Food, drink and building-material plants stack full layers of goods, sacks and kegs on pallets, three shifts a day. The layers are too heavy for people and for most handling robots. These plants need a floor-mounted palletizing robot arm that picks a load from a conveyor, keeps it level all the way, and sets it down on any of several pallets round its base.

The robot bolts to foundation plates that are already in place: eight M24 anchors in four pairs, each pair 220 mm apart and 480 mm from the turning axis, with two 20 mm locating pins, 480 mm ahead of the axis and 480 mm behind it. Grippers have an ISO 9409-1-160 interface with M12 screws. Their hoses and cables, a bundle up to 50 mm thick, must be able to pass through the middle of that interface. The control cabinet stands apart and isn't part of this work.

If the control fails at full speed and load, mechanical stops must catch the robot before structure or cables tear. Parts that are spent in such a crash may be replaced.

| Target | Value |
|---|---|
| Payload | 470 kg |
| Reach from the turning axis | 3150 mm |
| Turn of the base | full circle, at least 75°/s loaded |
| Repeatability | ±0.1 mm |
| Mass without cabinet | at most 2600 kg |
| Floor area of the foot | at most 1200 x 1200 mm |
| Protection, surroundings | IP65, 0 to 55 °C |
| Supply | 400 V three-phase |
| Volume | 400 a year |
| Works cost without cabinet | about €35,000 |

---

**What the load asks of each joint**

1. I split the reach into 500 mm from the turning axis A1 to the shoulder A2, 1300 to the elbow A3, 1050 to the wrist A5 and 300 to the vertical tool axis A6: 3150 mm in all. With everything stretched out level, the payload alone loads:
   - A2: 470 x 9.81 x 2.65 = 12.2 kN m
   - A3: 470 x 9.81 x 1.35 = 6.2 kN m
   - A5: 470 x 9.81 x 0.30 = 1.4 kN m

   With the arm's own weight I estimate 20.6 kN m at A2. Three shifts mean that holding torque must stay below the motors' continuous rating, not their peak.

**Keeping the load level**

2. Parallelogram rods would save a motor. But A2 swings through 150°, so even a well-placed crank falls to 15° from its rod. On a 150 mm crank the rod then pulls 1380 / (0.15 x sin 15°) = 36 kN, and every pin adds play. I drive A5 instead, and the controller sets it to −(A2 + A3). There is no forearm roll, which palletizing doesn't need.

**Carrying the shoulder's 20.6 kN m**

3. A 16 kW motor gives 46.3 N m at 3300 rpm. Through a ratio of 249 at 85% that is 9.8 kN m, less than half of what A2 needs. Doubling the motor costs money and mass, so I balance the link arm.

4. The balancer should pull almost evenly, 54 to 65 kN over 271 mm. A steel spring that flat stores 65² / (2 x 40.6) = 52 kJ, about 270 kg of spring at 195 J/kg. A hydraulic cylinder with two 3.2 l nitrogen accumulators does the same. Its 70 mm bore and 38 mm rod leave 2714 mm², which gives 54 kN at 200 bar and 65 kN at 240. The crank is 183 mm. I estimate that A2 is left with 9.3 kN m at most, with the gas at 20 °C.

**Five drives from two motors**

5. A1, A2 and A3 share the 16 kW motor, A5 and A6 a 6.5 kW one. Two types bought in number serve the cost aim.

| Axis | Ratio | Rated / peak, kN m | Holds |
|---|---|---|---|
| A1 | 218 | 8.6 / 23 | no weight, only acceleration |
| A2 | 249 | 9.8 / 26 | 9.3 |
| A3 | 241 | 9.5 / 26 | 6.2, plus arm and wrist |
| A5 | 157 | 2.1 / 6.4 | 1.4, plus wrist |
| A6 | 111 | 1.5 / 4.5 | no weight |

6. The reducers are bought cycloidal units with preloaded main bearings, so no joint should need a separate slewing ring. On A2, A3 and A5 the motor lies on the axis and carries the input gear. A1 and A6 must stay open in the middle for lines, so a spur stage sets their motors to one side. The clear bores are 88 and 60 mm.

**Iron near the floor, aluminium far out**

7. Base, column, link arm and swing frame are sand castings in ductile iron. They have curved walls, motor pockets and oil rooms that a weldment would need many plates for, and 400 a year pays for patterns. The link arm has 20 mm walls. At mid-length its box is about 342 x 262 mm, and the payload's 9.2 kN m makes only about 5 MPa there, so stiffness and casting set the wall.

8. The arm is A356 aluminium with 20 mm walls. I estimate its casting at 135 kg. In iron with 12 mm walls it would weigh about 80 kg more, which adds 80 x 9.81 x 1.7 = 1.3 kN m at A2, where only 0.5 is spare.

9. Aluminium can't bear the twelve M12 screws of A5. At about 75 kN each, a head presses on 111 mm², or 675 MPa. A 6.35 mm steel ring spreads this over 660 mm² a screw, or 114 MPa.

**More than a full turn, and a stop at each end**

10. A fixed stop would cost A1 part of its circle. A 50.8 mm square lever on the base rocks 19° each way instead. The column tips it over and may then turn ±185°.

11. At 84°/s the payload alone holds ½ x 470 x 3.15² x 1.47² = 5 kJ, and I estimate 9 kJ with the arm. A failed control could run A1 at 91°/s, which makes 9 x (91/84)² = 10.6 kJ. A steel crush tube behind the lever takes this by folding 65 mm. With a 4 mm wall it would fold at about 150 kN, which is only 9.8 kJ. So its wall is 5 mm, with 1.22 times the section: 183 kN, or 11.9 kJ. The column then pushes the lever with 155 kN, up to 50 mm beyond the tube. That makes 155 x 50 / 21.9 = 350 MPa in the lever, whose steel bears 650. I estimate 150 MPa in the base's abutment, whose iron bears 300.

12. A2 and A3 have polyamide blocks, 44 across and 36 high, on cast buttresses. On A5 soft pads would only cushion a slow run. I estimate 350 kg m² about A5 with load and motor, which at 153°/s makes ½ x 350 x 2.67² = 1.2 kJ, or 1.4 with the load falling. So A5 has polyamide blocks too, 32 across and 36 high. They are crushed to 18 mm at about 110 kN, which makes about 180 MPa in the iron lugs of the swing frame.

**Lines that turn with the robot**

13. All motor cores come in at a panel at the rear of the base. They rise on the A1 axis without jackets, loose in one copper braid, and 0.69 m of them takes up the turn at about 270° a metre. Above, conduits follow the link arm and loop over the elbow. Phases are 10 mm² for 25 A and 2.5 mm² for 11 A. A board on the column reads the resolvers, so only one data cable crosses A1.

**How the pieces are made**

- Castings: milled and drilled. Reducer and motor pilots on one axis are finished in one holding, since the input gear sits on the motor's shaft. On base, arm and swing frame, open milled faces end on 45° cast slopes.
- Drum, panel, tray, covers and brackets: laser-cut sheet, rolled or bent where needed. They need no press tools at this volume.
- Spur gears: 42CrMo4 bought tempered, hobbed, then nitrided, so no quench warps the teeth.
- Balancer: mostly turned parts. Head and barrel are welded and honed in line. The bottom screws on, which leaves the bore open at both ends.
- Bought: motors, reducers, accumulators, seals, spherical bearings, clamps and connectors.

**Order of assembly and service**

1. Put the base on a stand. Fit crush tubes, stop lever and pivot.
2. Fit the A1 reducer to the column, lower both, and screw them fast from below. Then fit the A1 motor.
3. Add link arm, then arm, each with its reducer, then its motor.
4. Build the wrist on a bench without its motors, screw it on through the steel ring, then fit them.
5. Pin the balancer in place without pressure, then charge it.
6. Fit plugs and zeroing gauges, pull in the cables, and close panel, tray and drum.

The drum comes off in two halves. Crush tubes and polyamide blocks unscrew after a crash. A gauge pin in a V notch finds each axis's zero again.

**Check against the brief**

- Payload: missed near 0 °C until the balancer's charge is changed, otherwise to be tested. By calculation A2 holds 9.3 of 9.8 kN m with the load's centre on the tool axis. That is a thin margin, since 100 mm further out adds 0.46. It rests on a motor rating at the top of what its frame size gives, so the supplier's data must confirm it, at 55 °C too. At 0 °C nitrogen charged at 20 gives 7% less, which leaves A2 10.1, a miss. It must be charged for 200 bar at 0 °C, and the cylinder worked out for the 288 bar this can make at 55. A2 must be worked out for it too, since the balancer adds to its load when the link arm leans back. On A3 and A5 the weight of arm and wrist has still to be summed.
- Reach: met, 3150 mm.
- Level load: met where A2 + A3 lies between −45° and +110°, which is A5's range. Full reach is inside it.
- Base turn: met, 370° at 84°/s against 75. The motor would allow 91.
- Repeatability: to be tested.
- Three shifts: not shown. The reducers' life and tilting moments, 14.5 kN m at A1 from the payload alone, need the supplier's ratings.
- Mass: met by estimate. Of the 2600 kg allowed I plan for 2150, and the castings may bring it to 2350. To be weighed.
- Floor area: met, 1053 mm of 1200 across the bolt pads.
- Foundation and gripper: the anchors' places match, but their holes leave only 0.5 mm each way, so they need a closer tolerance than ISO 2768-m. The bore for lines is 60 mm for a bundle of 50. The locating pins may not fit: both holes are round, 960 ± 0.8 mm apart (ISO 2768-m), so one must become a slot, and both need a fit. The flange's pilot and pin hole need H7, which the model lacks.
- Crash stops: A1 misses until the cabinet has a separate safety circuit that cuts the drives. Its tube should take 11.9 kJ against 10.6, provided the motor's power is cut, and a failed control may not cut it. The other stops count on that cut too, so the robot mustn't be released without the circuit. With it, A1, A2, A3 and A5 are to be tested. On A2 I expect 11 mm of the block to be left, with about 120 MPa at the buttress roots. A3 would leave 17 mm at 73°/s, but its motor would allow 3300 x 6 / 241 = 82, or up to (82/73)² = 1.26 times the energy. That leaves 14 mm, and raises the push from 220 to 275 kN and the 120 MPa to 150. The arm's aluminium bears about 165, which is a thin margin for an estimate, so the roots must be worked out with their notches before release. On A5 I expect 18 mm to be left, with about 180 MPa in the lugs. A1 would run on to about 200°, so the cables' slack there and at the other crushed stops has to be worked out. A6 misses, since it has no mechanical stop. Before release it needs a trailing stop, which may cost it some turn and adds mass where A2 has little to spare. Its place and strength have to be worked out, and the model doesn't have it.
- IP65 and 0 to 55 °C: to be tested.
- Supply: met, 400 V motors.
- Cost: not costed, so quotes are needed before release. Two motor types, bought reducers, cast structure and plain sheet serve it.

The first castings should be sectioned or X-rayed, since their feeding is untested.

design.py (build123d, millimetres) builds the pieces and their assembly, and ends with product, the parts list, where each made piece names the folder of its shop programs. Its other words: bodies: what moves as one, the first standing still; joins: how the copies of a body hold; joints: a tree, each at 0 in the pose drawn; stops: copies that meet at the end of a range; loops: pins that close a linkage; couples: gears, screws, belts and cables; followers: pushed along until they touch; order: each copy with the way it comes from, and how far; show: about six seconds of the product at work; stands: false if it is held, hung or bolted down; mounted: what a wall, door or bench holds; pushed: stays until it is moved on; carries: the load of its use; yearly: how many are made in a year; spec: the ratings, loads, sizes and flows of such a product; drives: what moves each axis; tools: tool points with their payload; harnesses: wires and cables with their ends, holds and runs, cut to length; tolerances: datums, sizes and fits that matter, by piece. Part 1 of 5:

FILE: design.py
"""Five-axis palletizing robot, 470 kg payload, 3150 mm reach.

Base, rotating column and swing frame are drawn upright, with X forward. Link arm, arm and
counterbalance are drawn lying: X along the link, Z along its axes toward the robot's right.
"""
import functools
import math
from bisect import bisect
from collections import namedtuple
from itertools import accumulate, chain

from build123d import *


# ---------------------------------------------------------------- axes and pose
A2_OUT, A2_HIGH, LINK, ARM, A6_OUT, TOOL_DOWN = 500, 1045, 1300, 1050, 300, 260
A1_ANGLE, A2_ANGLE, A3_ANGLE = 54, -120, 94  # as the controller counts them
A5_ANGLE = -A2_ANGLE - A3_ANGLE  # keeps the flange level
A1_RANGE, A2_RANGE, A3_RANGE, A5_RANGE, A6_RANGE = (-185, 185), (-130, 20), (0, 155), (-110, 45), (-350, 350)
OVERRUN, CRUSH_TURN = 2, 6  # degrees from the end of a range to its buffer, and on until a buffer of A2 is crushed flat
ZEROING = dict(A1=0, A2=-90, A3=90, A5=0, A6=0)  # where each gauge's pin rides through the bottom of its notch
NOTCH_ANGLE, NOTCH_DEEP, NOTCH_LONG = 120, 1.5, 16  # a milled V across the pin's way
NOTCH_PIN, GAUGE_PROUD, GAUGE_NUT = (16, 12, 5), 12, 6  # diameter, length in its hole and above the cast skin; room to set a cartridge, and its lock nut

STOCK = 3  # machining stock on castings
LEAD_IN = 1  # chamfer at pilots
EDGE_BREAK, FLAME_CHAMFER = 0.5, 1.5  # on cut edges that a hand meets; wider where a torch has cut one side
RUN_OUT = 2  # a milled face ends on a cast slope of 45 degrees, which starts so far under it
SLOPE = RUN_OUT + STOCK  # that slope's width as cast
MILL_D = 19.05  # the end mill that cuts the castings
RING_GROOVE, SEAL_SET = 2.4, 7  # depth of a groove for a 3 mm O-ring; how far a tube's seal is set in
GASKET, GASKET_SQUEEZED = 1, 0.8
LIFTING_EYE = {16: (36, 27), 24: (52, 36)}  # seat and thread length for DIN 580 eye bolts or hoist rings, which are taken off before the robot runs
G_QUARTER = (13.157, 1.337)  # pipe thread G1/4
PLAY, PILOT_PLAY, PRESS = 0.04, 0.03, 0.04  # comes off each shaft that slides in, and off the spigots of motors and reducers; goes on a small one that is pressed
PITCH = {3: 0.5, 4: 0.7, 5: 0.8, 6: 1, 8: 1.25, 10: 1.5, 12: 1.75, 16: 2, 20: 2.5, 24: 3}
CLEARANCE = {3: 3.4, 4: 4.5, 5: 5.5, 6: 6.6, 8: 9, 10: 11, 12: 13.5, 16: 17.5, 20: 22, 24: 25}
CAP_HEAD = {3: (5.5, 2.5), 4: (7, 3), 5: (8.5, 4), 6: (10, 5), 8: (13, 6), 10: (16, 8), 12: (18, 10), 16: (24, 14), 20: (30, 17)}

# ---------------------------------------------------------------- drives
# Cycloidal reducers, z from the output face into the case; ring: the flange's two faces; screws: circle, count, thread, length
Reducer = namedtuple("Reducer", "flange body carrier length ring case_screws out_screws input_d ratio")
A1_REDUCER = Reducer(570, 490, 400, 170, (45, 80), (530, 24, 16, 60), (340, 18, 20, 60), 120, 71)
A2_REDUCER = Reducer(520, 440, 370, 150, (40, 70), (480, 24, 16, 55), (310, 18, 20, 65), 60, 249)
A3_REDUCER = Reducer(420, 350, 300, 150, (37, 65), (386, 24, 12, 60), (250, 18, 16, 55), 60, 241)
A5_REDUCER = Reducer(250, 195, 165, 110, (45, 70), (224, 24, 10, 90), (130, 12, 12, 55), 40, 157)
A6_REDUCER = Reducer(250, 195, 165, 96, (-10, 38), (226, 12, 10, 65), (128, 12, 10, 25), 84, 36)

# Servomotors with IEC 60072 faces FF215 and FF165, z from the face toward the rear; key: DIN 6885 width, height, length, depth in the shaft
Motor = namedtuple("Motor", "side length plate pilot circle screw screw_length shaft shaft_length key end_thread power_plug kg rating")
Rating = namedtuple("Rating", "kw rpm amps stall peak brake")  # power, speed and current without end; torques in N m
LARGE_MOTOR = Motor(190, 320, 18, 180, 215, 12, 35, 38, 80, (10, 8, 50, 5), 12, 40, 50, Rating(16, 3300, 25, 56, 125, 100))
SMALL_MOTOR = Motor(142, 225, 14, 130, 165, 10, 25, 24, 50, (8, 7, 32, 4), 8, 23, 18, Rating(6.5, 4000, 11, 20, 48, 24))
PILOT_LENGTH = 10  # longer than the standard's, to take an O-ring
SHAFT_SEALS = {45: (62, 7), 30: (47, 7)}  # DIN 3760 lip seal in the pilot, which keeps the gear oil out of a motor: outside and width for each journal
SOCKET_REACH = 26  # from an angled socket's post to its mouth
SOCKET_TURNS = dict(A1=(-60, 90), A2=(35, 35), A3=(-28, 0), A5=(70, 70), A6=(25, 25))  # how each motor's power and resolver sockets are turned

# Spur stages ahead of the two hollow reducers; tube, seal and washer: bore, outside (and width); sunk: the washer's seat in the pinion
Stage = namedtuple("Stage", "module pinion wheel width hub spigot screws tube seal washer sunk")
A1_STAGE = Stage(3, 29, 89, 30, 60, 112, (136, 8, 8, 30), (88, 100), (100, 120, 12), (13, 50, 4), 5)
A6_STAGE = Stage(2, 27, 83, 22, 40, 80, (98, 6, 6, 20), (60, 70), (70, 90, 10), (8.4, 32, 3), 8)
BACKLASH, WHEEL_LIFT, PINION_WIDER, INPUT_ROOM = 0.1, 5, 4, 2  # the last: round an input gear that the motor's shaft carries
INPUT_WEB, FACE_RING, SLEEVE_COLLAR = 10, 140, (4, 6)  # under an input gear's screw; the O-ring in the face of A2; what keeps a hollow input in its reducer

# Levels along A1, above the floor
A1_OUTPUT, A1_MOTOR_FACE, GEAR_ROOF = 362, 620, 577
# Levels along A2, A3 and A5, to the right of the middle plane
A2_OUTPUT, A2_MOTOR_FACE, A2_WEB = 80, -30, 45
A3_OUTPUT, A3_MOTOR_FACE, A3_WEB = 255, 45, 285
A5_OUTPUT, A5_MOTOR_FACE, A5_WEB, A5_COVER = 80, -60, 110, 180
# Levels along A6, above A5
FLANGE_THICK, A6_MOTOR_FACE, A6_MOTOR_BEARING, A5_MOTOR_TILT = 22, -80, 80, 22
A6_OUTPUT = FLANGE_THICK - TOOL_DOWN
RECESS = 8  # depth of the pilots that take a reducer's output

# ---------------------------------------------------------------- base and drum
FOOT_R, RIM_R, PAD_WIDE, DECK = 525, 518, 310, 120
PAD_HIGHS, PAD_SCOOP = (36, 66, 36, 66), (452, 282, 30)  # front, left, rear and right pad; the recess over the front one: its back, width and corners
FLOOR_BOLT_R, FLOOR_BOLT_PITCH, FLOOR_BOLT_SEAT, FLOOR_PIN = 480, 220, 54, 20
WINDOW_ANGLE, WINDOW_WIDE, WINDOW_Z = 38.5, 232, (46, 102)
NECK_R, BASE_WALL, BASE_TOP_UNDER, BASE_HOLE_R = 236, 28, 332, 55
TRAY, TRAY_Z, TRAY_CIRCLE = (20, 894, 3.04), 8, 876  # the black floor behind the windows: drain hole, outside, thickness
TUNNEL_WIDE, TUNNEL_HIGH, TUNNEL_WALL, PANEL_X, PANEL_Z = 290, 275, 20, -446, 200
PANEL_WALL, PANEL_SILL = 26, 100  # the wall behind the panel, and the height at which its milled face runs out on the foot
PANEL = (280, 140, 4.76)
MOTOR_INLET_CUT, MOTOR_INLET_SCREWS, MOTOR_INLET_BACK, DATA_INLET_CUT, DATA_INLET_SCREWS, DATA_INLET_BACK = (108, 36), (130, 32), 16, 20, (24, 24), 50
INLET_BOX, INLET_BOX_FLOOR, INLET_BOX_SCREWS = (128, 80, 60), 10, (116, 68)
INLET_GLAND, INLET_GLAND_HIGH, CORES_D = (50, 1.5, 10), 39, 30  # thread, pitch and length to EN 62444; the motors' cores as a bundle
DRUM_R, DRUM_SHEET, DRUM_Z, DRUM_SEAM = 430, 3.04, (121, 540), 0.1
DRUM_NOTCH = (25, 280)  # half angle and top
DRUM_BREAK = 0.3  # what the deburring brushes take off its edges while it is flat
DRUM_STEP = (DRUM_R - DRUM_SHEET + MILL_D / 2, 180.3 - DRUM_NOTCH[0], 29)  # the cut that takes the drum: radius, half angle, depth
DRUM_SCREW_Z, DRUM_SCREW_ANGLES, DRUM_WASHER = 133, (0, 75, 105, 150, -75, -105, -150), (6.4, 18, 1.6)
STOP_X, STOP_Z, STOP_LUG_Z, STOP_SWING, ABUTMENT_Y = 296, 180, 470, 19, 286  # trailing stop
STOP_LEVER, STOP_ENDS, STOP_PIVOT, STOP_WASHER = (50.8, 50.8), (-32, 355), (24, 48), (25, 40, 5)  # its section and ends; its pin's diameter and depth in the base
CRUSH_TUBE, CRUSH_FOOT, CRUSH_STUD, CRUSH_CAP, CRUSH_AT = (40, 50, 100), 6, (12, 20), 8, 275  # bore, outside, length; the last: how far up the lever it bears
BUFFER, WRIST_BUFFER = (44, 36), (32, 36)

# ---------------------------------------------------------------- rotating column
DISC_R, DISC_Z, TUB_FLOOR = 440, (545, 578), 602
DISC_PAD_R, DISC_PADS = 470, [(75, 150), (-45, -15)]
SHOULDER_R, MOTOR_POCKET_R, TAIL_Y, TAIL_WALL = 276, 176, 192, 24
CONDUIT_HOLE, CONDUIT_WALL, GROMMET = 96, (-240, 52), (60, 124, 28)  # the hole passes an M40 plug beside the wrist's conduit; the wall's outer face and thickness; bore, outside, height
# side outline (x, z, corner radius), and the plan of its outside and inside (x, y, corner radius)
CHEEK_SIDE = [(-564, 556), (-552, 720, 500), (-468, 918, 60), (-250, 925, 500), (120, 1095, 1500), (330, 1235), (330, 556)]
CHEEK_PLAN = [(-600, TAIL_Y), (-225, TAIL_Y, 60), (-90, 268, 280), (262, 268, 210), (262, -74), (150, -74, 300), (-250, -228, 300), (-495, -240), (-495, 100), (-600, 100)]
TUB_PLAN = [(-640, TAIL_Y - TAIL_WALL), (-219, TAIL_Y - TAIL_WALL, 84), (-84, 244, 256), (214, 244, 160), (214, -50, 30), (154, -50, 60), (-254, -194, 276), (-640, -200)]
NECK_SIDE = [(250, 560), (425, 560), (452, 700, 120), (650, 822), (250, 1000)]
# fan of ribs on the cheek: x, z, y of the outer edge
RIB_THICK = 20
RIBS = [[(405, 1280, 196), (300, 1214, 244), (148, 1118, 292), (-30, 1022, 300), (-215, 950, 258), (-330, 925, 226), (-452, 916, 202)],
        [(318, 1010, 204), (245, 970, 268), (115, 906, 312), (-55, 834, 316), (-240, 786, 258), (-425, 770, 196)],
        [(468, 859, 206), (365, 815, 272), (249, 766, 318), (60, 709, 346), (-135, 675, 306), (-305, 664, 196)],
        [(590, 806, 190), (527, 765, 246), (420, 688, 286), (345, 634, 296), (262, 572, 310)]]
TAIL_RIB = [(-186, 602, 256), (-250, 598, 226), (-340, 592, 210), (-462, 586, 198)]

# ---------------------------------------------------------------- link arm: x, y0, y1, z0, z1, fullness, parting
LINK_WALL, LINK_PARTING, LINK_CORE_HOLE = 20, 330, (48, 550, 8)
LINK_ROWS = [(*row, LINK_PARTING) for row in [
    (-170, -268, 246, 180, 468, (10, 3, 4)), (-20, -266, 244, 186, 474, (9, 3, 4)), (120, -248, 230, 210, 488, (5.5, 3.1, 4)), (250, -218, 212, 244, 502, (4, 3.3, 3.6)),
    (430, -190, 190, 256, 516, (3.7, 3.5, 3.2)), (650, -168, 174, 258, 520, (3.6, 3.6, 3)), (870, -156, 164, 258, 508, (3.6, 3.6, 3)),
    (1050, -160, 168, 257, 486, (3.9, 3.9, 3.3)), (1190, -183, 186, 256, 461, (4.3, 4.3, 4)), (1494, -194, 194, 256, 434, (4.6, 4.6, 4))]]
HEAD_R = 194
HUB_R, HUB_Z, HEAD_OPENING_R = 290, (136, 266), 150
HOSE_WINDOW = (150, 110, 50, (-35, 375))  # in the wall under the arch
CRANK, CHEEK_R, FORK_SLOT, FORK_Z = (-54, 175), 68, (346, 414), (316, 460)
FORK_PAD = (62, 4, 70)  # milled pads in the fork: diameter as cast, height above the cast cheeks, diameter of the cut
RIDGE_ROWS = [(x, -w, w, 495, z, 2, 499) for x, w, z in [(235, 6, 503), (330, 20, 517), (560, 32, 531), (780, 22, 523), (890, 6, 508)]]
LINK_PAD, LINK_PADS = (66, 136), [(160, 482), (950, 490)]
LINK_PAD_BACK = (120, 190)  # the swelling behind each of these recesses, at the foot of its slope
FORK_POCKET = [(-95, 131, 36), (-16, 131, 12), (-10, 92, 10), (14, 92, 10), (50, 207, 16), (-95, 207, 36)]
STOP_POCKET = (36, 76, 267, 224)  # in the root of A3's stop rib: width, length, radius about A3 and floor
FEED_PADS = [(-122, -92)]  # from and to, degrees round the hub: there its wall is as thick as the reducer's flange, which a riser feeds through it
# Each buffer of A2: degrees from the link's axis, radius, the way it faces, and the end of the range that it guards
A2_STOPS, A2_STOP_Z, A2_LUG_SWEEP = [(-121, 312, -1, A2_RANGE[1]), (-52, 286, 1, A2_RANGE[0])], 110, 28

# ---------------------------------------------------------------- arm
ARM_WALL, ARM_PARTING = 20, 100
CORE_SQUARER = 1.1  # the arm's core has squarer sections than its skin, which keeps the wall even round the corners
WRIST_STEP_WALL = 28  # behind the step for the swing frame
ARM_ROWS = [(*row, ARM_PARTING) for row in [
    (-236, -234, 238, -24, 184, 4.5), (120, -208, 243, -26, 184, 4.2), (240, -156, 236, -24, 185, 3.8), (390, -104, 218, -14, 190, 3.6), (540, -80, 198, -2, 202, 3.5),
    (680, -84, 181, 8, 211, 3.5), (830, -112, 164, 14, 216, 3.6), (960, -143, 155, 16, 216, 3.8), (1202, -153, 151, 18, 212, 4)]]
ARM_ENDS = dict(start=236, end=152)
ARM_CORE_HOLE, ARM_LUGS, A3_BUFFER_ANGLES = (62, 800, 20), [(320, 246), (-76, 270)], (17, 149)
ELBOW_RING_R, ELBOW_POCKET_R, ELBOW_FACE, WRIST_STEP_R, WRIST_RECESS_R = 160, 131, -32, 166, 92
A5_RIB_R, A5_RIB_ENDS, A5_RIB_TOP, A5_STOP_Z, A5_LUG_R = (157, 199), (168, 207), -36, -15, 189  # the curved rib with a buffer of A5 at each end, and the lugs that meet them
ARM_PLAQUE = (250, 76)
CLAMP_RING = (104, 152, 6.35)

# ---------------------------------------------------------------- swing frame and tool flange
WRIST_HUB_R, WRIST_HUB_LEFT, GEARBOX_R, GEARBOX_TOP = 146, 98, 128, -92
WRIST_NECK_ROWS = [(10, -4, 90, -150, 60, 5), (70, -5, 94, -181, 100, 5), (130, -6, 96, -193, 30, 5), (190, -22, 100, -196, -70, 5), (270, -60, 108, -196, -98, 5)]
# ISO 9409-1-160-11-M12: outside, circle, pilot, pin; and the bore for the gripper's lines
FLANGE_D, FLANGE_CIRCLE, FLANGE_PILOT, FLANGE_PIN, FLANGE_BORE = 200, 160, 100, 12, 62
COVER_SHEET, GEAR_COVER = 3.04, (96, 84)

# ---------------------------------------------------------------- counterbalance, x from its rear pivot
ANCHOR, BALANCER_PLANE, ANCHOR_FACE, ANCHOR_BACK = (-425, 830), 380, 346.5, 246
REAR_EYE, ROD_EYE = (156, 60, 74), (104, 50, 84)  # outside, width, distance of the flat
PIN_D, ANCHOR_FLOOR, EYE_BEARING, EYE_BALL = 45, 276, (50, 75, 35, 28), 66  # GE 50 UK: bore, outside, widths of the inner and outer ring
EYE_SEAT = EYE_BEARING[1] - 0.02  # a light press fit within M7, which leaves the bearing free to turn
BARREL_D, BORE_D, BARREL_X, ROD_D, ROD_LENGTH, PISTON_LENGTH = 95.25, 70, (164, 480), 38, 488, 40
ROD_FLATS, ROD_BARE = (32, 18), 22  # spanner size and length of the flats behind the eye; what the bellows leaves free for them
BOTTOM_X, BOTTOM_FLOOR, BARREL_THREAD, BARREL_SPIGOT = 91, 24, (85, 2, 28), 92  # thread: diameter, pitch, length
LOCK_RING, LOCK_SLOTS, THREAD_RELIEF = (92, 12.7), (12, 8, 4), 4  # slots: count, width, depth
HEAD_X, HEAD_D, HEAD_ARM, HEAD_BORE = (472, 522), 124, (350, 60), 75
PORT_FACE, QUARTER_SEAL, BOTTLE_SEAL = (28, 1.5), (13.74, 20.57, 2.03), (18.7, 26, 1.5)  # spot faces to ISO 1179; bonded seals G1/4 and M18
GLAND_D, GLAND_THICK, GLAND_NOSE, GLAND_SPIGOT, GLAND_SCREWS = 116, 18, (60, 36), 16, (98, 6, 10, 35)
GUIDE_THICK, GUIDE_GAP = 1.5, 0.2  # guide strips, and how far they keep piston and gland off the steel
BOTTLE_D, BOTTLE_LENGTH, BOTTLE_OFFSET, GAUGE_AT = 154, 300, 138, 104

# ---------------------------------------------------------------- cable holders and resolver box
Holder = namedtuple("Holder", "bore high pitch long screw")
THICK_HOLDER, THIN_HOLDER, TRUNK_HOLDER, CORES_HOLDER = Holder(53, 33, 86, 36, 8), Holder(35, 24, 56, 22, 6), Holder(43, 45, 78, 36, 8), Holder(32, 28, 56, 30, 6)
HOLDER_FOOT, CLIP_FOOT, CLIP, LEAD_CLIP = 10, 2, Holder(7, 5.8, 12, 12, 5), Holder(22, 13.8, 20, 15, 6)  # a P-clip has one screw, a pitch from its cable
WING, WING_FOOT, WING_TILT, WING_HOLES = (46, -105, 55), (66, 35), 25, 26  # elbow bracket: width and ends of its wing, length and width of its foot
BOX, BOX_WALL, BOX_FLOOR, BOX_CORNER, BOX_AT = (200, 136, 37), 6, 12, 20, (-392, 88, 608)
REBATE, FOAM = (4, 2), 3  # width and depth of the rebate that takes the lid's foam
BOARD, BOARD_SCREWS, STANDOFF = (170, 106, 1.6), (150, 96), 12
BOARD_Z = BOX_FLOOR + STANDOFF
LID_SHEET, LID_SCREWS, BOX_SCREWS = 3.04, (188, 124), (110, 70)
# M12 sockets to IEC 61076-2-101, coding A: thread, pitch and length of the neck that passes the lid; the board's holes, and the places of the contacts
M12_NECK, M12_HOLE = (16, 1.5, 10), 1
# Seen from the mating side, the female sockets (8) count clockwise and the male one (4) counter-clockwise.
M12_CONTACTS = {8: [(2.75, angle) for angle in (65, 13, 322, 270, 219, 167, 116)] + [(0, 0)], 4: [(2.75, angle) for angle in (45, 135, 225, 315)]}
BOARD_SOCKETS = {f"J{k + 1}": (x, y) for k, (x, y) in enumerate((x, y) for y in (38, -38) for x in (42, 0, -42))}
RESOLVER_SOCKETS = dict(A1="J4", A2="J2", A3="J3", A5="J5", A6="J6")
RESOLVER_PINS = {"EXC_P": 1, "EXC_N": 2, "{}_COS_P": 3, "{}_COS_N": 4, "{}_SIN_P": 5, "{}_SIN_N": 6, "{}_PT": 7, "GND": 8}
DATA_PINS = {"+24V": 1, "GND": 3, "RS485_A": 2, "RS485_B": 4}
BRACKET_X, BRACKET_SHEET, BRACKET_WIDE, BRACKET_FOOT, BRACKET_BEND, BRACKET_Z = 62, 6.35, 100, 128, 8, (608, 870)
BRACKET_TAPER = [(56, BRACKET_WIDE / 2), (BRACKET_FOOT, 18), (BRACKET_FOOT, BRACKET_WIDE / 2)]  # comes off each side of the foot


# ================================================================ modelling aids
def polar(r, angle, centre=(0, 0)):
    return centre[0] + r * math.cos(math.radians(angle)), centre[1] + r * math.sin(math.radians(angle))


def facing(at, normal, x=None):
    """A place whose Z points along normal."""
    return Plane(at, x_dir=x, z_dir=normal).location


HERE, FLIP, SIDE = Location(), Rot(180, 0, 0), Plane.XZ.location


def corners(points):
    """For each corner (x, y, radius): where its rounding starts, its middle and its end; a sharp corner is one point."""
    out = []
    for before, here, after in zip([points[-1], *points], points, [*points[1:], points[0]]):
        p = Vector(*here[:2])
        if len(here) == 2:
            out.append([p])
            continue
        a, b = (Vector(*before[:2]) - p).normalized(), (Vector(*after[:2]) - p).normalized()
        half = math.acos(a.dot(b)) / 2
        leg = here[2] / math.tan(half)
        out.append([p + a * leg, p + (a + b).normalized() * (here[2] / math.sin(half) - here[2]), p + b * leg])
    return out


def profile(points):
    """A face inside the corners (x, y) or (x, y, radius)."""
    spots = corners(points)
    arcs = [Edge.make_three_point_arc(*s) for s in spots if len(s) == 3]
    lines = [Edge.make_line(a[-1], b[0]) for a, b in zip(spots, [*spots[1:], spots[0]]) if (a[-1] - b[0]).length > 1e-6]
    return Face(Wire(arcs + lines))


def oblong(w, h, r=0, centre=(0, 0)):
    return [(centre[0] + i * w / 2, centre[1] + j * h / 2, r)[:3 if r else 2] for i, j in ((1, -1), (1, 1), (-1, 1), (-1, -1))]


def hexagon(flats):
    return [polar(flats / math.sqrt(3), 60 * k) for k in range(6)]


def turned(points, at=HERE):
    """A revolve of the corners (r, z) about Z."""
    return Solid.revolve(profile(points).moved(SIDE), 360, Axis.Z).moved(at)


def slab(points, z0, z1, at=HERE):
    """An extrusion of the corners (x, y) from z0 to z1."""
    return Solid.extrude(profile(points).moved(Pos(0, 0, z0)), (0, 0, z1 - z0)).moved(at)


def blend(low, z0, high, z1, at=HERE):
    """A straight loft between two outlines."""
    return Solid.make_loft([profile(p).outer_wire().moved(Pos(0, 0, z)) for p, z in ((low, z0), (high, z1))], ruled=True).moved(at)


def sector(r0, r1, a0, a1, z):
    """The outline of a piece of a ring, from a0 to a1 degrees."""
    inner, outer = ([(*polar(r, a), z) for a in (a0, (a0 + a1) / 2, a1)] for r in (r0, r1))
    return Wire([Edge.make_three_point_arc(*outer), Edge.make_line(outer[2], inner[2]), Edge.make_three_point_arc(*inner[::-1]), Edge.make_line(inner[0], outer[0])])


def buttress(inner, outer, heel, sweep, gap=0):
    """The plan of a stop lug. Its face lies gap off the X axis; from there it runs round the hub by sweep degrees, and falls to the radius heel."""
    way = math.copysign(1, sweep)
    start = way * math.degrees(math.asin(gap / inner))
    middle, end = start + sweep / 2, start + sweep
    return [polar(inner, start), (outer, way * gap, 2), (*polar((3 * outer + heel) / 4, middle), 80), polar(heel, end), polar(inner, end),
            (*polar(inner / math.cos(math.radians(sweep / 2)), middle), inner)]


def disc(d, z0, z1, at=HERE):
    return Solid.make_cylinder(d / 2, abs(z1 - z0), Plane.XY.offset(min(z0, z1))).moved(at)


def ring(bore, d, z0, z1, at=HERE):
    return turned([(bore / 2, z0), (d / 2, z0), (d / 2, z1), (bore / 2, z1)], at)


def boss(d, z0, z1, at=HERE):
    """A cast boss, d across at its free end z1."""
    return turned([(0, z0), (d / 2 + abs(z1 - z0) * 0.08, z0), (d / 2, z1, 2), (0, z1)], at)


def lug(w, h, z0, z1, at=HERE, slope=0):
    """A cast lug with blended corners, w by h at its free end z1, or under the slope round that end."""
    outline = [[math.copysign(abs(v) ** 0.25, v) for v in polar(1, 90 * k + turn)] for k in range(4) for turn in (0, 1, 10, 30, 45, 60, 80, 89)]
    levels = [(abs(z1 - z0) * 0.04, z0), (0, z1 - slope)] + [(-slope, z1)] * bool(slope)
    ends = [[(x * (w / 2 + grow), y * (h / 2 + grow), z) for x, y in outline] for grow, z in levels]
    return Solid.make_loft([Wire([Edge.make_spline(points, periodic=True)]) for points in ends], ruled=True).moved(at)


def milled_lug(w, h, z0, at):
    """A lug whose end is milled off at its place."""
    return lug(w, h, z0, STOCK, at, SLOPE)


def round_about(circle, count, start=0):
    return [Pos(*polar(circle / 2, start + 360 * k / count)) for k in range(count)]


def grid(w, h):
    return [Pos(*p) for p in oblong(w, h)]


def pair(pitch):
    return [Pos(0, side * pitch / 2) for side in (-1, 1)]


# A drilled hole runs from its place down -Z. A seat is a milled round face at its place, cleared to "high" above it; a pilot's wall is a fit.
Drilling = namedtuple("Drilling", "at d depth tap tap_depth pitch flat chamfer", defaults=(0, 0, 0, False, 0))
Seat = namedtuple("Seat", "at d inner high pilot", defaults=(0, STOCK + 1, False))
Land = namedtuple("Land", "at w h high", defaults=(STOCK + 1,))  # an oblong seat
Notch = namedtuple("Notch", "at long", defaults=(NOTCH_LONG,))  # a V along X


def tapped(at, size, deep, pitch=0, drill_depth=0):
    lead = pitch or PITCH[size]
    return Drilling(at, round(size - lead + 0.01, 1), drill_depth or deep + 3 * lead, size, deep, pitch)


def through(at, size, deep):
    return Drilling(at, CLEARANCE[size], deep)


def spot_face(at, d, high=STOCK + 1):
    return Drilling(at * Pos(0, 0, high), d, high, flat=True)


def chamfered(holes):
    return [hole._replace(chamfer=EDGE_BREAK) for hole in holes]


def cutter(feature):
    """What a drilling, a seat, a land or a notch takes away."""
    if isinstance(feature, Notch):
        r, half = (NOTCH_DEEP + 1) * math.tan(math.radians(NOTCH_ANGLE / 2)), feature.long / 2
        ends = [turned([(0, -NOTCH_DEEP), (r, 1), (0, 1)], feature.at * Pos(x, 0) * Rot(0, 0, 90)) for x in (-half, half)]
        return slab([(0, -NOTCH_DEEP), (r, 1), (-r, 1)], -half, half, feature.at * ALONG_X) + ends
    if isinstance(feature, Land):
        return slab(oblong(feature.w, feature.h, MILL_D / 2), 0, feature.high, feature.at)
    r = feature.d / 2
    if isinstance(feature, Seat):
        top = [(r, feature.high - LEAD_IN), (r + LEAD_IN + 0.5, feature.high + 0.5)] if feature.pilot else [(r, feature.high)]
        return turned([(feature.inner / 2, 0), (r, 0), *top, (feature.inner / 2, top[-1][1])], feature.at)
    wide, c = feature.tap / 2 or r, feature.chamfer
    mouth = [(wide + c + 1, 1), (wide, -c)] if c else [(wide, 1)]
    mouth += [(wide, -feature.tap_depth), (r, -feature.tap_depth)] * bool(feature.tap)
    return turned([(0, 1), *mouth, (r, -feature.depth), (0, -feature.depth - (0 if feature.flat else 0.6 * r))], feature.at)


def machine(*groups):
    """Cuts lists of seats and drillings from the part that is being built."""
    for group in groups:
        add([cutter(feature) for feature in group], mode=Mode.SUBTRACT, clean=False)


def section(x, y0, y1, z0, z1, n, mid, slope):
    """The outline across X at x: y0 to y1 wide at height mid, z0 to z1 high, n full (top toward +Y, top toward -Y, underside).

    Both halves lean in from mid by slope, the draft."""
    y, half, edges = (y0 + y1) / 2, (y1 - y0) / 2, []
    for high, powers in ((z1 - mid, n[:2]), (z0 - mid, n[2:] * 2)):
        lean = min(slope * abs(high), 0.6 * half)
        turns = [k * math.pi / 400 for k in range(401)]
        rise = [abs(math.sin(t)) ** (2 / powers[k > 200]) if 0 < k < 400 else 0 for k, t in enumerate(turns)]
        across = [math.copysign(abs(math.cos(t)) ** (2 / powers[k > 200]), math.cos(t)) for k, t in enumerate(turns)]
        fine = [Vector(x, y + (half - lean * r) * a, mid + high * r) for a, r in zip(across, rise)]
        run = [0, *accumulate((b - a).length for a, b in zip(fine, fine[1:]))]
        spots = [(bisect(run, s := run[-1] * k / 12) - 1, s) for k in range(1, 12)]
        points = [fine[0], *(fine[i] + (fine[i + 1] - fine[i]) * ((s - run[i]) / (run[i + 1] - run[i])) for i, s in spots), fine[-1]]
        ways = [Vector(0, -lean, way * high).normalized() * (run[-1] / 12) for way in (1, -1)]
        edges.append(Edge.make_spline(points, ways, parameters=list(range(13)), scale=False))
    return Wire(edges)


def barrel_end(row, depth):
    """Rows that close an end as a barrel about Z."""
    x, y0, y1, z0, z1, n, mid = row
    y, out = (y0 + y1) / 2, []
    for f in (0.12, 0.2, 0.3, 0.4, 0.5, 0.6, 0.7, 0.8, 0.87, 0.93, 0.97, 0.99, 1):
        fz = 1 - (1 - f) ** 4 * 1.3
        out.append((x + depth * (1 - math.sqrt(1 - f * f)), y + (y0 - y) * f, y + (y1 - y) * f, mid + (z0 - mid) * fz, mid + (z1 - mid) * fz, n, mid))
    return out


def even(rows, count):
    """Rows at even steps, on curves that pass through the given ones and never overshoot them."""
    flat = [(*r[:5], *(r[5] if isinstance(r[5], tuple) else [r[5]] * 3), r[6]) for r in rows]
    steps = [math.hypot(b[0] - a[0], max(abs(v - u) for u, v in zip(a[1:5], b[1:5]))) for a, b in zip(flat, flat[1:])]
    rates = [[(v - u) / h for u, v in zip(a, b)] for a, b, h in zip(flat, flat[1:], steps)]
    slopes = [rates[0], *([2 * p * q / (p + q) if p * q > 0 else 0 for p, q in zip(a, b)] for a, b in zip(rates, rates[1:])), rates[-1]]
    out = []
    for i in range(count):
        s, k = i * sum(steps) / (count - 1), 0
        while k < len(steps) - 1 and s > steps[k]:
            s, k = s - steps[k], k + 1
        t, h = s / steps[k], steps[k]
        r = [(1 + 2 * t) * (1 - t) ** 2 * a + t * (1 - t) ** 2 * h * p + t * t * (3 - 2 * t) * b + t * t * (t - 1) * h * q for a, b, p, q in zip(flat[k], flat[k + 1], slopes[k], slopes[k + 1])]
        out.append((*r[:5], r[5:8], r[8]))
    return out


def body(rows, wall=0, start=0, end=0, count=40, draft=2):
    """A smooth solid along X through rows; start and end close it as barrels of that radius. With wall: the room inside."""
    rows = [(r[0], r[1] + wall, r[2] - wall, r[3] + wall, r[4] - wall, r[5], r[6] if len(r) > 6 else (r[3] + r[4]) / 2) for r in rows]
    if start:
        rows = barrel_end((rows[0][0] + wall, *rows[0][1:]), start - wall) + rows[1:]
    if end:
        rows = rows[:-1] + barrel_end((rows[-1][0] - wall, *rows[-1][1:]), wall - end)[::-1]
    rows = even(rows, count)
    near = [(rows[max(k - 1, 0)], rows[min(k + 1, len(rows) - 1)]) for k in range(len(rows))]
    steep = [min(math.hypot(1, max(abs(b[1] - a[1]), abs(b[2] - a[2])) / (b[0] - a[0])), 4) for a, b in near]
    return Solid.make_loft([section(*r, math.tan(math.radians(draft)) * s) for r, s in zip(rows, steep)])


def rib(stations, root=-62):
    """A flowing rib with a round edge, drawn along Y, through stations (x, z, y of its edge)."""
    half, wires = RIB_THICK / 2, []
    for x, z, edge in stations:
        thick = half + (edge - root) * 0.02
        a, b, c, d = (x, root, z - thick), (x, edge - half, z - half), (x, edge - half, z + half), (x, root, z + thick)
        wires.append(Wire([Edge.make_line(a, b), Edge.make_three_point_arc(b, (x, edge - 0.3, z), c), Edge.make_line(c, d), Edge.make_line(d, a)]))
    return Solid.make_loft(wires)


# ================================================================ places
# The links in the product
ON_BASE = Rot(0, 0, -A1_ANGLE)
SHOULDER = SIDE * Pos(A2_OUT, A2_HIGH)
ON_LINK = SHOULDER * Rot(0, 0, -A2_ANGLE)
ON_ARM = ON_LINK * Pos(LINK, 0) * Rot(0, 0, -A3_ANGLE)
ON_WRIST = Pos((ON_ARM * Pos(ARM, 0)).position)
TAIL = SIDE * Pos(*ANCHOR)
PULL = (ON_LINK * Pos(*CRANK)).position - TAIL.position
ON_CYLINDER = TAIL * Pos(0, 0, BALANCER_PLANE) * Rot(0, 0, math.degrees(math.atan2(PULL.Z, PULL.X)))
ALONG_X = Plane.YZ.location
IN_CYLINDER = ON_CYLINDER * ALONG_X


def up(z):
    return Pos(0, 0, z)


def down(z):
    return Pos(0, 0, z) * FLIP


def centres(stage):
    return stage.module * (stage.pinion + stage.wheel) / 2


def case_holes(reducer):
    circle, count = reducer.case_screws[:2]
    return round_about(circle, count, 180 / count)


def output_holes(reducer):
    """Twelve screws are evenly spaced; eighteen stand in three groups between the crankshafts."""
    circle, count = reducer.out_screws[:2]
    if count == 12:
        return round_about(circle, count, 15)
    return [Pos(*polar(circle / 2, 120 * group + 25 + 14 * k)) for group in range(3) for k in range(6)]


def motor_holes(motor):
    return round_about(motor.circle, 4, 45)


def tangent(r, angle, z, way, centre=(0, 0)):
    """A place on a circle that faces along it, way = 1 counter-clockwise."""
    return facing((*polar(r, angle, centre), z), (*polar(way, angle + 90), 0), (0, 0, 1))


# Reducers and motors, each in the coordinates of the casting that it is screwed to
A1_AT = up(A1_OUTPUT)
A2_CASE_AT, A2_OUT_AT = up(A2_OUTPUT), SHOULDER * up(A2_OUTPUT)
A3_CASE_AT, A3_OUT_AT = down(A3_OUTPUT), Pos(LINK, 0) * Rot(0, 0, 60) * down(A3_OUTPUT)
A5_CASE_AT, A5_OUT_AT = SIDE * down(A5_OUTPUT), Pos(ARM, 0) * down(A5_OUTPUT)
A6_AT = Pos(A6_OUT, 0, A6_OUTPUT)
A1_MOTOR_AT = Pos(-centres(A1_STAGE), 0, A1_MOTOR_FACE)
A2_MOTOR_AT = SHOULDER * down(A2_MOTOR_FACE)
A3_MOTOR_AT = Rot(0, 0, 90) * down(A3_MOTOR_FACE)
A5_MOTOR_AT = SIDE * Rot(0, 0, 180 - A5_MOTOR_TILT) * down(A5_MOTOR_FACE)
A6_MOTOR_AT = Pos(*polar(centres(A6_STAGE), A6_MOTOR_BEARING, (A6_OUT, 0)), A6_MOTOR_FACE) * Rot(0, 0, 90)

# On the base
END_BOLTS, SIDE_BOLTS = ([Rot(0, 0, 90 * k) * Pos(FLOOR_BOLT_R, 0, PAD_HIGHS[k] - 2) * p for k in pads for p in pair(FLOOR_BOLT_PITCH)] for pads in ((0, 2), (1, 3)))
FLOOR_BOLTS = END_BOLTS + SIDE_BOLTS
FLOOR_PINS = [Pos(side * FLOOR_BOLT_R, 0) * FLIP for side in (1, -1)]  # for the foundation's two locating pins
WINDOWS = [Rot(0, 0, turn + side * WINDOW_ANGLE) for turn in (0, 180) for side in (-1, 1)]
DRUM_SCREWS = [Rot(0, 0, a) * Pos(DRUM_R, 0, DRUM_SCREW_Z) * ALONG_X for a in DRUM_SCREW_ANGLES]
TRAY_SCREWS = round_about(TRAY_CIRCLE, 8)
PANEL_AT = facing((PANEL_X, 0, PANEL_Z), (-1, 0, 0), (0, -1, 0))
PANEL_SCREWS = grid(PANEL[0] - 18, PANEL[1] - 18)
MOTOR_INLET, DATA_INLET, EARTH_STUD = Pos(-8, 0), Pos(92, 0), Pos(-100, -20)
TRAY_HOLDER = Pos(-125, 0, TRAY_Z)
BASE_LIFTS = [p * up(DECK + 4) for p in grid(300, 630)]  # M16
STOP_AT = facing((STOP_X, 0, STOP_Z), (1, 0, 0), (0, 0, 1))
CRUSH_TUBES = [STOP_AT * Rot(0, 0, side * STOP_SWING) * facing((CRUSH_AT, side * (STOP_LEVER[0] / 2 + CRUSH_CAP + CRUSH_TUBE[2]), STOP_LEVER[1] / 2 - 5), (0, -side, 0), (1, 0, 0)) for side in (1, -1)]
A1_BUFFERS = [p * up(CRUSH_TUBE[2]) for p in CRUSH_TUBES]
# On the column
TUB_HOLDER, DISC_HOLDER = Pos(-368, -125, 628) * Rot(0, 0, -90), Pos(12, -430, 582)
GROMMET_AT = facing((TUB_HOLDER.position.X, CONDUIT_WALL[0], TUB_HOLDER.position.Z + THICK_HOLDER.high), (0, -1, 0))
BRACKET_HOLDER = facing((BRACKET_X, 0, BRACKET_Z[1] - 20), (-1, 0, 0), (0, 0, 1))
BRACKET_AT = Pos(BRACKET_X, 0, BRACKET_Z[0])
BRACKET_SCREWS = [BRACKET_AT * Pos(*p) for p in ((36, -32), (36, 32), (112, 0))]
COLUMN_EARTHS = [Pos(120, y, BRACKET_Z[0]) for y in (95, 140)]  # one for the wire from the base, one for that to the link arm
COLUMN_LIFTS = [Pos(-150, 200, 996), Pos(-300, -200, 932), Pos(232, 0, 1204)]  # M24, round the centre of mass of column and reducer
WINDOW_CLIP = Pos(190, 92, 958) * Rot(0, 0, 15)  # holds the A2 motor's leads in the middle of their window
CLIPS = [Pos(-215, 135, TUB_FLOOR + 4), Pos(10, 195, TUB_FLOOR + 4)]  # for the resolver cable of A2
A1_FILLER = Pos(40, 150, BRACKET_Z[0])
# On the link arm
LINK_HOLDERS, LINK_HOLDER_BOSS = [Pos(370, 0, 286), Pos(860, 0, 286)], 266
A2_PLUGS = [Rot(0, 0, a) * Pos(HUB_R, 0, 222) * ALONG_X for a in (-130, -175)]
LINK_LIFTS = [facing(at, (0, -1, 0)) for at in ((0, -HUB_R - 10, 176), (580, -176, LINK_PARTING))]  # M24; link arm and reducer hang on them with A2 level
# The whole robot, folded, hangs from a spreader on the first of these and on the column's two rear threads.
A2_BUFFERS = [tangent(r, angle, A2_STOP_Z, way) for angle, r, way, _ in A2_STOPS]
A3_STOP_R, A3_STOP_Z, A3_LUG_R, A3_LUG_Z, A3_NOTCH_ANGLE, A3_RIB_R = 256, 214, 264, 198, 168, (230, 282)
A3_MEETS = [angle - limit + way * OVERRUN for angle, limit, way in zip(A3_BUFFER_ANGLES, A3_RANGE[::-1], (-1, 1))]  # where each buffer of A3 stands when it touches
PIN_SCREWS, LINK_EARTH = round_about(72, 6), Pos(LINK - 110, 0, A3_WEB)
# On the arm
A3_BUFFERS = [tangent(A3_STOP_R, a, A3_STOP_Z, way) for a, way in zip(A3_BUFFER_ANGLES, (-1, 1))]
A3_PLUGS = [A3_MOTOR_AT * Pos(side * 112, 0) for side in (-1, 1)]
A5_BUFFERS = [tangent(sum(A5_RIB_R) / 2, a, A5_STOP_Z, way, (ARM, 0)) for a, way in zip(A5_RIB_ENDS, (-1, 1))]
ELBOW = Pos(228, 247, 215) * Rot(0, 0, -36)
WING_HOLDER = Rot(0, WING_TILT, 0) * Pos(-WING_HOLES, 0, BRACKET_SHEET)
WING_NOTCH = [(26, WING[1] + WING_FOOT[1], 8), (80, WING[1] + WING_FOOT[1]), (80, 60), (26, 60)]
WING_SCREWS = [Pos(x, WING[1] + WING_FOOT[1] / 2) for x in (20, 52)]
ARM_HOLDERS = [Pos(505, 88, 206) * Rot(0, 0, -22), Pos(895, 24, 220) * Rot(0, 0, -14)]
# The A3 motor's leads pass over the arm's back, clipped to the front lug and beside their plugs
ARM_CLIPS = [facing((ARM_LUGS[0][0] + LEAD_CLIP.pitch, ARM_LUGS[0][1], 60), (0, 1, 0), (0, 0, -1)), Pos(158, 178) * Rot(0, 0, 57) * down(ELBOW_FACE)]
ARM_LIFT = facing((183, 244, 136), (0, 1, 0))  # M16, over the centre of mass of arm and reducer
A5_COVER_AT, A5_COVER_SCREWS = Pos(ARM, 0, A5_COVER), round_about(168, 4, 30)
# On the swing frame
WRIST_HOLDER = Pos(208, -48, -84) * Rot(0, 0, 90)
GEAR_COVER_AT = facing((A6_OUT - 14, -GEARBOX_R - 2, -146), (0, -1, 0), (1, 0, 0))
GEAR_WINDOW = oblong(50, 28, 10, (0, 14))
GEAR_COVER_SCREWS = grid(GEAR_COVER[0] - 20, GEAR_COVER[1] - 20)
A5_PLUGS = [A5_MOTOR_AT * Pos(side * 86, 0) for side in (-1, 1)]
A6_PLUGS = [Pos(*polar(66, -50, (A6_OUT, 0)), A6_MOTOR_FACE)]
# The two upright reducers drain through their cases, just above the output seal
A1_DRAIN, A6_DRAIN = Rot(0, 0, 90) * Pos(A1_REDUCER.body / 2, 0, 29) * ALONG_X, Rot(0, 0, 210) * Pos(A6_REDUCER.flange / 2, 0, 25) * ALONG_X
# Zeroing: a probe on a gauge cartridge pushes its pin onto the next link, and finds the lowest point of the notch there. Each: its place, and how far off that link is.
# A1, A2 and A3 work between cast faces: their notches are in pins that stand above the skin, and their cartridges are set to the gap and locked
A1_GAUGE, A2_GAUGE = Rot(0, 0, -40.5 - ZEROING["A1"]) * Pos(384, 0, 586), SHOULDER * Rot(0, 0, 170) * facing((328, 0, 158), (1, 0, 0), (0, 0, 1))
A3_GAUGE, A5_GAUGE = Rot(0, 0, A3_NOTCH_ANGLE + ZEROING["A3"]) * Pos(A3_LUG_R, 0) * down(ARM_PARTING), Pos(ARM, 0) * Rot(0, 0, 5) * Pos(133, 0, 178)
A6_GAUGE = facing((-A6_REDUCER.flange / 2, 0, 0), (-1, 0, 0), (0, 0, 1))
GAUGE_REACH, GAUGE_GAP = dict(A1=151, A2=36, A3=93, A5=168, A6=25), 2
A1_NOTCH = Rot(0, 0, ZEROING["A1"]) * A1_GAUGE * up(-GAUGE_REACH["A1"])
A2_NOTCH = (SHOULDER * Rot(0, 0, -ZEROING["A2"])).inverse() * A2_GAUGE * up(-GAUGE_REACH["A2"])
A3_NOTCH = Pos(LINK, 0) * Rot(0, 0, -ZEROING["A3"]) * A3_GAUGE * up(-GAUGE_REACH["A3"])
A5_NOTCH = Notch(SIDE * Rot(0, 0, ZEROING["A5"]) * Pos(-ARM, 0) * A5_GAUGE * up(-GAUGE_REACH["A5"]), NOTCH_LONG / 2)
A6_NOTCH = Notch(Rot(0, 0, -ZEROING["A6"]) * up(FLANGE_THICK) * A6_GAUGE * up(-GAUGE_REACH["A6"]))


# ================================================================ castings
# Each has a skin (its outside as cast), rooms (what cores leave hollow), milled seats and drilled holes.
def case_seats(reducer, at, d):
    """The face and pilot that take a reducer's case."""
    face = at * down(reducer.ring[1])
    return [Seat(face, d, reducer.body - 20), Seat(face * up(-18), reducer.body, reducer.body - 20, 18, True)]


def output_seats(reducer, at, d, inner):
    """The rim and the pilot that take a reducer's output."""
    return [Seat(at * up(RECESS), d, reducer.carrier - 20), Seat(at, reducer.carrier, inner, RECESS, True)]


def motor_seats(motor, at, d, deep):
    return [Seat(at, d, motor.pilot - 20), Seat(at * up(-deep), motor.pilot, motor.pilot - 40, deep, True)]


def in_line(seats, axis):
    """The pilot of a reducer, with that of the motor or tube on its axis. They are finished in one holding."""
    return [seat for seat in seats if getattr(seat, "pilot", False) and math.hypot(*tuple((axis.inverse() * seat.at).position)[:2]) < 1]


def case_taps(reducer, at):
    _, _, size, length = reducer.case_screws
    return [tapped(at * p * down(reducer.ring[1]), size, length - (reducer.ring[1] - reducer.ring[0]) + 4) for p in case_holes(reducer)]


def output_drillings(reducer, at, web):
    size, heads = reducer.out_screws[2], [at * p * down(-web) for p in output_holes(reducer)]
    return [spot_face(p, CAP_HEAD[size][0] + 2) for p in heads], [through(p, size, web + 1) for p in heads]


def motor_taps(motor, at):
    return [tapped(at * p, motor.screw, motor.screw_length - motor.plate + 3) for p in motor_holes(motor)]


def holder_taps(holder, at):
    return [tapped(at * p, holder.screw, 2 * holder.screw + 1) for p in pair(holder.pitch)]


def holder_seat(holder, at):
    return Land(at, holder.long + 12, holder.pitch + 28)


def clip_screw(clip, at):
    return at * Pos(0, clip.pitch)


def lifting_taps(size, places, wall=0):
    """Blind, or through a wall."""
    return chamfered(tapped(p, size, wall + 2 * PITCH[size] if wall else LIFTING_EYE[size][1] + 2) for p in places)


def buffer_taps(places):
    return [tapped(p, CRUSH_STUD[0], CRUSH_STUD[1] + 3) for p in places]


def gauge_hole(at, deep):
    return tapped(at, 12, 20, 1, deep)


def notch_pin_hole(at):
    d, deep, proud = NOTCH_PIN
    return Drilling(at * up(-proud), d, deep + 1)


# ---------------------------------------------------------------- base
def abutment():
    """The post behind a crush tube, and the wall that ties it to the neck"""
    low, high = ((CRUSH_TUBES[1] * Pos(x, 0)).position for x in (-35, 35))

    def post(y, grow):
        r, end = DRUM_R - 24 + grow, ABUTMENT_Y + grow
        return [(268 - grow, y, 4), *((math.sqrt(r * r - v * v), v, 3) for v in (y, (y + end) / 2, end)), (268 - grow, end, 6)]

    def wall(grow):
        return [(222 - grow, 40), (240 + grow, 20), (288 + grow, 170, 100), (288 + grow, 230), (272 - grow, 260)]

    return (blend(post(low.Y - 5, 5), DECK - 2, post(low.Y, 0), low.Z) + blend(post(low.Y, 0), low.Z, post(high.Y, -1.5), high.Z)
            + blend(wall(3), DECK - 2, wall(-2), A1_OUTPUT - 2))

@functools.cache
def base_skin():
    top, spigot = A1_OUTPUT + RECESS + STOCK, DRUM_R - DRUM_SHEET + STOCK
    recess = A1_REDUCER.carrier / 2 - STOCK
    with BuildPart() as skin:
        add(turned([(0, -STOCK), (RIM_R + 1 - SLOPE, -STOCK), (RIM_R + 1, RUN_OUT), (RIM_R, 30, 14), (440, DECK + STOCK), (spigot, DECK + STOCK), (spigot - 1, DECK + 28), (404, DECK + 28, 4), (400, DECK + 4, 8),
                    (NECK_R + 20, DECK + 4, 30), (NECK_R, top, 4), (recess, top), (recess - 1, A1_OUTPUT + STOCK), (0, A1_OUTPUT + STOCK)]))
        for k, pad_high in enumerate(PAD_HIGHS):  # bolt pads
            sole, widest, seat = (oblong(130 + 2 * grow, PAD_WIDE + 2 * grow, 10 + grow) for grow in (1.5 - SLOPE, 1.5, 0))
            add((blend(sole, -STOCK, widest, RUN_OUT) + blend(widest, RUN_OUT, seat, pad_high)).moved(Rot(0, 0, 90 * k) * Pos(FOOT_R - 65, 0)))
        back, wide, corner = PAD_SCOOP
        add(blend(oblong(200, wide, corner, (back + 100, 0)), PAD_HIGHS[0], oblong(220, wide + 20, corner + 10, (back + 100, 0)), DECK + 4), mode=Mode.SUBTRACT)
        for p in END_BOLTS[2:]:  # recesses for the rear bolts
            middle = (p.position.X - 26, p.position.Y)
            add(blend(oblong(100, 60, 8, middle), PAD_HIGHS[2], oblong(104, 64, 10, middle), DECK + 4), mode=Mode.SUBTRACT)
        # cable tunnel, and the pad and abutments of the trailing stop
        long = -PANEL_X + STOCK - 150
        add(blend(oblong(long + 8, TUNNEL_WIDE + 10, 12, (-150 - long / 2, 0)), 60, oblong(long, TUNNEL_WIDE, 8, (-150 - long / 2, 0)), TUNNEL_HIGH))
        add(slab([(-10, -10 - RUN_OUT), (10 + RUN_OUT, 10), (-10, 10)], -TUNNEL_WIDE, TUNNEL_WIDE, SIDE * Pos(PANEL_X, TUNNEL_HIGH)), mode=Mode.SUBTRACT)
        pad = (STOP_X + STOCK - 35, 0)
        add(blend(oblong(74, 70, 8, pad), DECK - 2, oblong(70, 64, 6, pad), STOP_Z + 34))
        add([abutment(), abutment().mirror(Plane.XZ)])
    return skin.part


@functools.cache
def base_rooms():
    neck, roof = NECK_R - BASE_WALL, DECK - BASE_WALL + 4
    with BuildPart() as rooms:
        add(turned([(0, -30), (425, -30), (425, 24, 6), (470, 30, 6), (412, roof, 20), (neck + 20, roof, 40), (neck, BASE_TOP_UNDER - STOCK, 12), (BASE_HOLE_R, BASE_TOP_UNDER - STOCK, 10), (BASE_HOLE_R, 400), (0, 400)]))
        for window in WINDOWS:
            add(slab(oblong(WINDOW_WIDE, WINDOW_Z[1] - WINDOW_Z[0], 10, (0, sum(WINDOW_Z) / 2)), 370, 530, window * ALONG_X))
        high = TUNNEL_HIGH - TUNNEL_WALL
        add(slab(oblong(TUNNEL_WIDE - 2 * TUNNEL_WALL, high - 60, 14, (0, (high + 60) / 2)), PANEL_X + PANEL_WALL, -100, ALONG_X))
        add(slab(oblong(PANEL[0] - 44, PANEL[1] - 40, 14, (0, PANEL_Z)), -480, -380, ALONG_X))
        for turn in (0, 180):  # walls behind the recesses
            add(slab(oblong(100, PAD_WIDE, 20, (PAD_SCOOP[0] - BASE_WALL + 52, 0)), 0, DECK, Rot(0, 0, turn)), mode=Mode.SUBTRACT)
    return rooms.part


def bolt_seat(at):
    """Room for a socket round a floor bolt; under the cable tunnel it is milled from the rear"""
    if at.position.X > PANEL_X:
        return Seat(at, FLOOR_BOLT_SEAT, 0, 32 if at in SIDE_BOLTS else STOCK)
    return Land(at * Pos(-FLOOR_BOLT_SEAT / 2 - 1, 0, 45) * ALONG_X, 66, 90, 75)


def base_seats():
    return [Seat(down(0), 1110, 830), Land(PANEL_AT * Pos(0, 4), TUNNEL_WIDE + 20, PANEL[1] + 14, 7), Land(PANEL_AT * Pos(0, PANEL_SILL + 20 - PANEL_Z), TUNNEL_WIDE + 20, 40, 15),
            Land(Pos(STOP_X + 10, 0, STOP_Z - 46), 20, 96, 82), *map(bolt_seat, FLOOR_BOLTS),
            Seat(down(TRAY_Z), TRAY[1] + 2, 830, TRAY_Z + 1), *output_seats(A1_REDUCER, A1_AT, 2 * NECK_R + 8, 100)]


def base_holes():
    return [[through(p, 24, p.position.Z + 2) for p in FLOOR_BOLTS], *output_drillings(A1_REDUCER, A1_AT, A1_OUTPUT - BASE_TOP_UNDER),
            [tapped(p * up(-DRUM_SHEET), 6, 13) for p in DRUM_SCREWS], [tapped(PANEL_AT * p, 6, 15) for p in PANEL_SCREWS], [tapped(p * down(TRAY_Z), 6, 11) for p in TRAY_SCREWS],
            lifting_taps(16, BASE_LIFTS, BASE_WALL),
            buffer_taps(CRUSH_TUBES),
            [Drilling(STOP_AT, STOP_PIVOT[0], STOP_PIVOT[1] + 1), notch_pin_hole(A1_NOTCH), *[Drilling(p, FLOOR_PIN, 18) for p in FLOOR_PINS]]]


def make_base():
    with BuildPart() as base:
        add(base_skin())
        add(base_rooms(), mode=Mode.SUBTRACT)
        machine(base_seats(), chain(*base_holes()))
        with BuildSketch(Plane.XY.offset(DECK)):  # spigot of the drum
            SlotArc(Edge.make_three_point_arc(*(polar(DRUM_STEP[0], side * DRUM_STEP[1]) for side in (-1, 0, 1))), MILL_D)
        extrude(amount=DRUM_STEP[2], mode=Mode.SUBTRACT)
    return base.part


# ---------------------------------------------------------------- rotating column
A1_SEAT = A1_OUTPUT + A1_REDUCER.ring[1]
SHOULDER_RIM = facing((A2_OUT, 207, A2_HIGH), (0.2, 1, 0.11))
SHOULDER_DISH = facing((A2_OUT, 172, A2_HIGH), (0.11, 1, 0.1))


def column_lift_bosses():
    r = LIFTING_EYE[24][0] / 2
    return [turned([(0, -90), (r, -90, r - 4), (r, 0, 2), (0, 0)], p) for p in COLUMN_LIFTS]


@functools.cache
def column_skin():
    a2, face = A2_REDUCER.carrier / 2 - STOCK, A2_OUTPUT + STOCK
    with BuildPart() as shoulder:  # the barrel round the A2 motor, cut off aslant and dished
        add(turned([(0, face), (a2 - 1, face), (a2, face + RECESS), (a2 + 22, face + RECESS), (a2 + 26, face), (SHOULDER_R - 3, face, 5), (SHOULDER_R, 0), (SHOULDER_R - 3, -80, 900),
                    (SHOULDER_R - 24, -280), (0, -280)], SHOULDER * Rot(0, 0, -120)))
        add(disc(900, 0, 200, SHOULDER_RIM), mode=Mode.SUBTRACT)
        add(turned([(0, -100), (235, -100), (240, -290), (0, -290)], SHOULDER * Rot(0, 0, -120)) & disc(900, 0, 200, SHOULDER_DISH), mode=Mode.SUBTRACT)
        fillet([e for e in shoulder.edges() if e.length > 300 and e.bounding_box().min.Y > 100], 4)
    with BuildPart() as skin:
        add(turned([(0, A1_SEAT - STOCK), (287, A1_SEAT - STOCK), (290, DISC_Z[0], 12), (DISC_R - 6, DISC_Z[0]), (DISC_R - 6, 558), (DISC_R, 558), (DISC_R, DISC_Z[1], 10),
                    (330, DISC_Z[1], 60), (280, TUB_FLOOR - 2, 60), (0, TUB_FLOOR - 2)], Rot(0, 0, 180)))
        for start, end in DISC_PADS:
            pad = Solid.revolve(profile([(420, 559), (DISC_PAD_R, 559, 3), (DISC_PAD_R, DISC_Z[1] - 1, 8), (420, DISC_Z[1] - 1)]).moved(Rot(0, 0, start) * SIDE), end - start, Axis.Z)
            add(pad & slab(oblong(1000, 2 * DISC_PAD_R - 8), *DISC_Z))  # a flat to lie on while it is milled
        add(slab(CHEEK_PLAN, 550, 1300) & slab(CHEEK_SIDE, -400, 400, SIDE))
        add(slab(NECK_SIDE, 46, 72, SIDE))
        add(slab([(400, 562), (427, 562), (454, 699, 120), (640, 814), (625, 836), (430, 716, 140)], -70, 70, SIDE))  # front flange of the neck
        add(shoulder.part)
        for stations in RIBS:
            add(rib(stations))
        add(rib(TAIL_RIB, TAIL_Y - TAIL_WALL / 2))
        add(slab([(170, 570), (375, 570), (375, 582), (170, 626)], -205, -185, ALONG_X))  # gusset at the tail's foot
        add(slab([(-425, 789), (-262, 789), (-345, 871, 130), (-425, 871)], -TAIL_Y - 5, -TAIL_Y + 10, SIDE))  # pad that leads to the tail's plug
        add(slab([(560, 790), (440, 703), (508, 768, 11), (430, 784)], -150, 50, SIDE))  # blend between the lowest rib and the shoulder
        add(boss(34, -20, 0, Pos(168, 268, 604)))
        add([slab(oblong(8, 4), DISC_Z[0] - 1, 557, Rot(0, 0, angle) * Pos(DISC_R - 4, 0)) for angle in (49, 85)], mode=Mode.SUBTRACT)  # seams in the ring under the disc
        add(slab([(205, 140), (250, 140), (250, 176), (205, 152)], -9, 9, Pos(A2_OUT + 20, 0, A2_HIGH) * facing((0, 0, 0), (-1, 0, 0), (0, 0, 1))))
        # The counterbalance's boss is blended into the wall, and a web leads its pull forward
        add(turned([(0, 200), (84, 200), (84, 244, 30), (76, 268, 80), (68, ANCHOR_FACE + STOCK, 5), (0, ANCHOR_FACE + STOCK)], TAIL))
        add(slab([(40, 215), (40, 322), (85, 322, 20), (190, 244, 200), (300, 176), (180, 205)], -16, 16, TAIL * SIDE))
        add(slab([(40, 215), (40, 318), (85, 318, 20), (215, 256, 60), (272, 250, 8), (272, 215)], -16, 16, TAIL * Rot(0, 0, -99) * SIDE))
        add(boss(84, -TAIL_Y + 10, -TAIL_Y - 8, TAIL))
        for angle, r, way, limit in A2_STOPS:  # stop lugs, square to their buffers
            outer, top = r + BUFFER[0] / 2, A2_STOP_Z + BUFFER[0] / 2
            plan = buttress(264, outer, SHOULDER_R + 6, way * A2_LUG_SWEEP, BUFFER[1])
            add((slab(plan, 10, top) & turned([(0, 5), (258, 5), (outer + 6, 76), (outer + 6, top + 1), (0, top + 1)], Rot(0, 0, 180))).moved(SHOULDER * Rot(0, 0, angle - limit + way * OVERRUN)))
        add([*column_lift_bosses(), disc(GROMMET[1], -20, 0, GROMMET_AT)])
        add(slab(oblong(STOP_LEVER[1] + 30, 60, 4, (12 - STOP_X - STOP_LEVER[1] / 2, 0)), STOP_LUG_Z, 550))  # takes the trailing stop along
        add(slab([(-98, -64), (-82, -64), (-82, -24), (16, -24, 4), (16, 0, 4), (-98, 0)], -15, 15, A2_GAUGE * SIDE))
        add(boss(34, -20, 0, A1_GAUGE))
        add(lug(44, 110, -22, STOCK, DISC_HOLDER))
    return skin.part
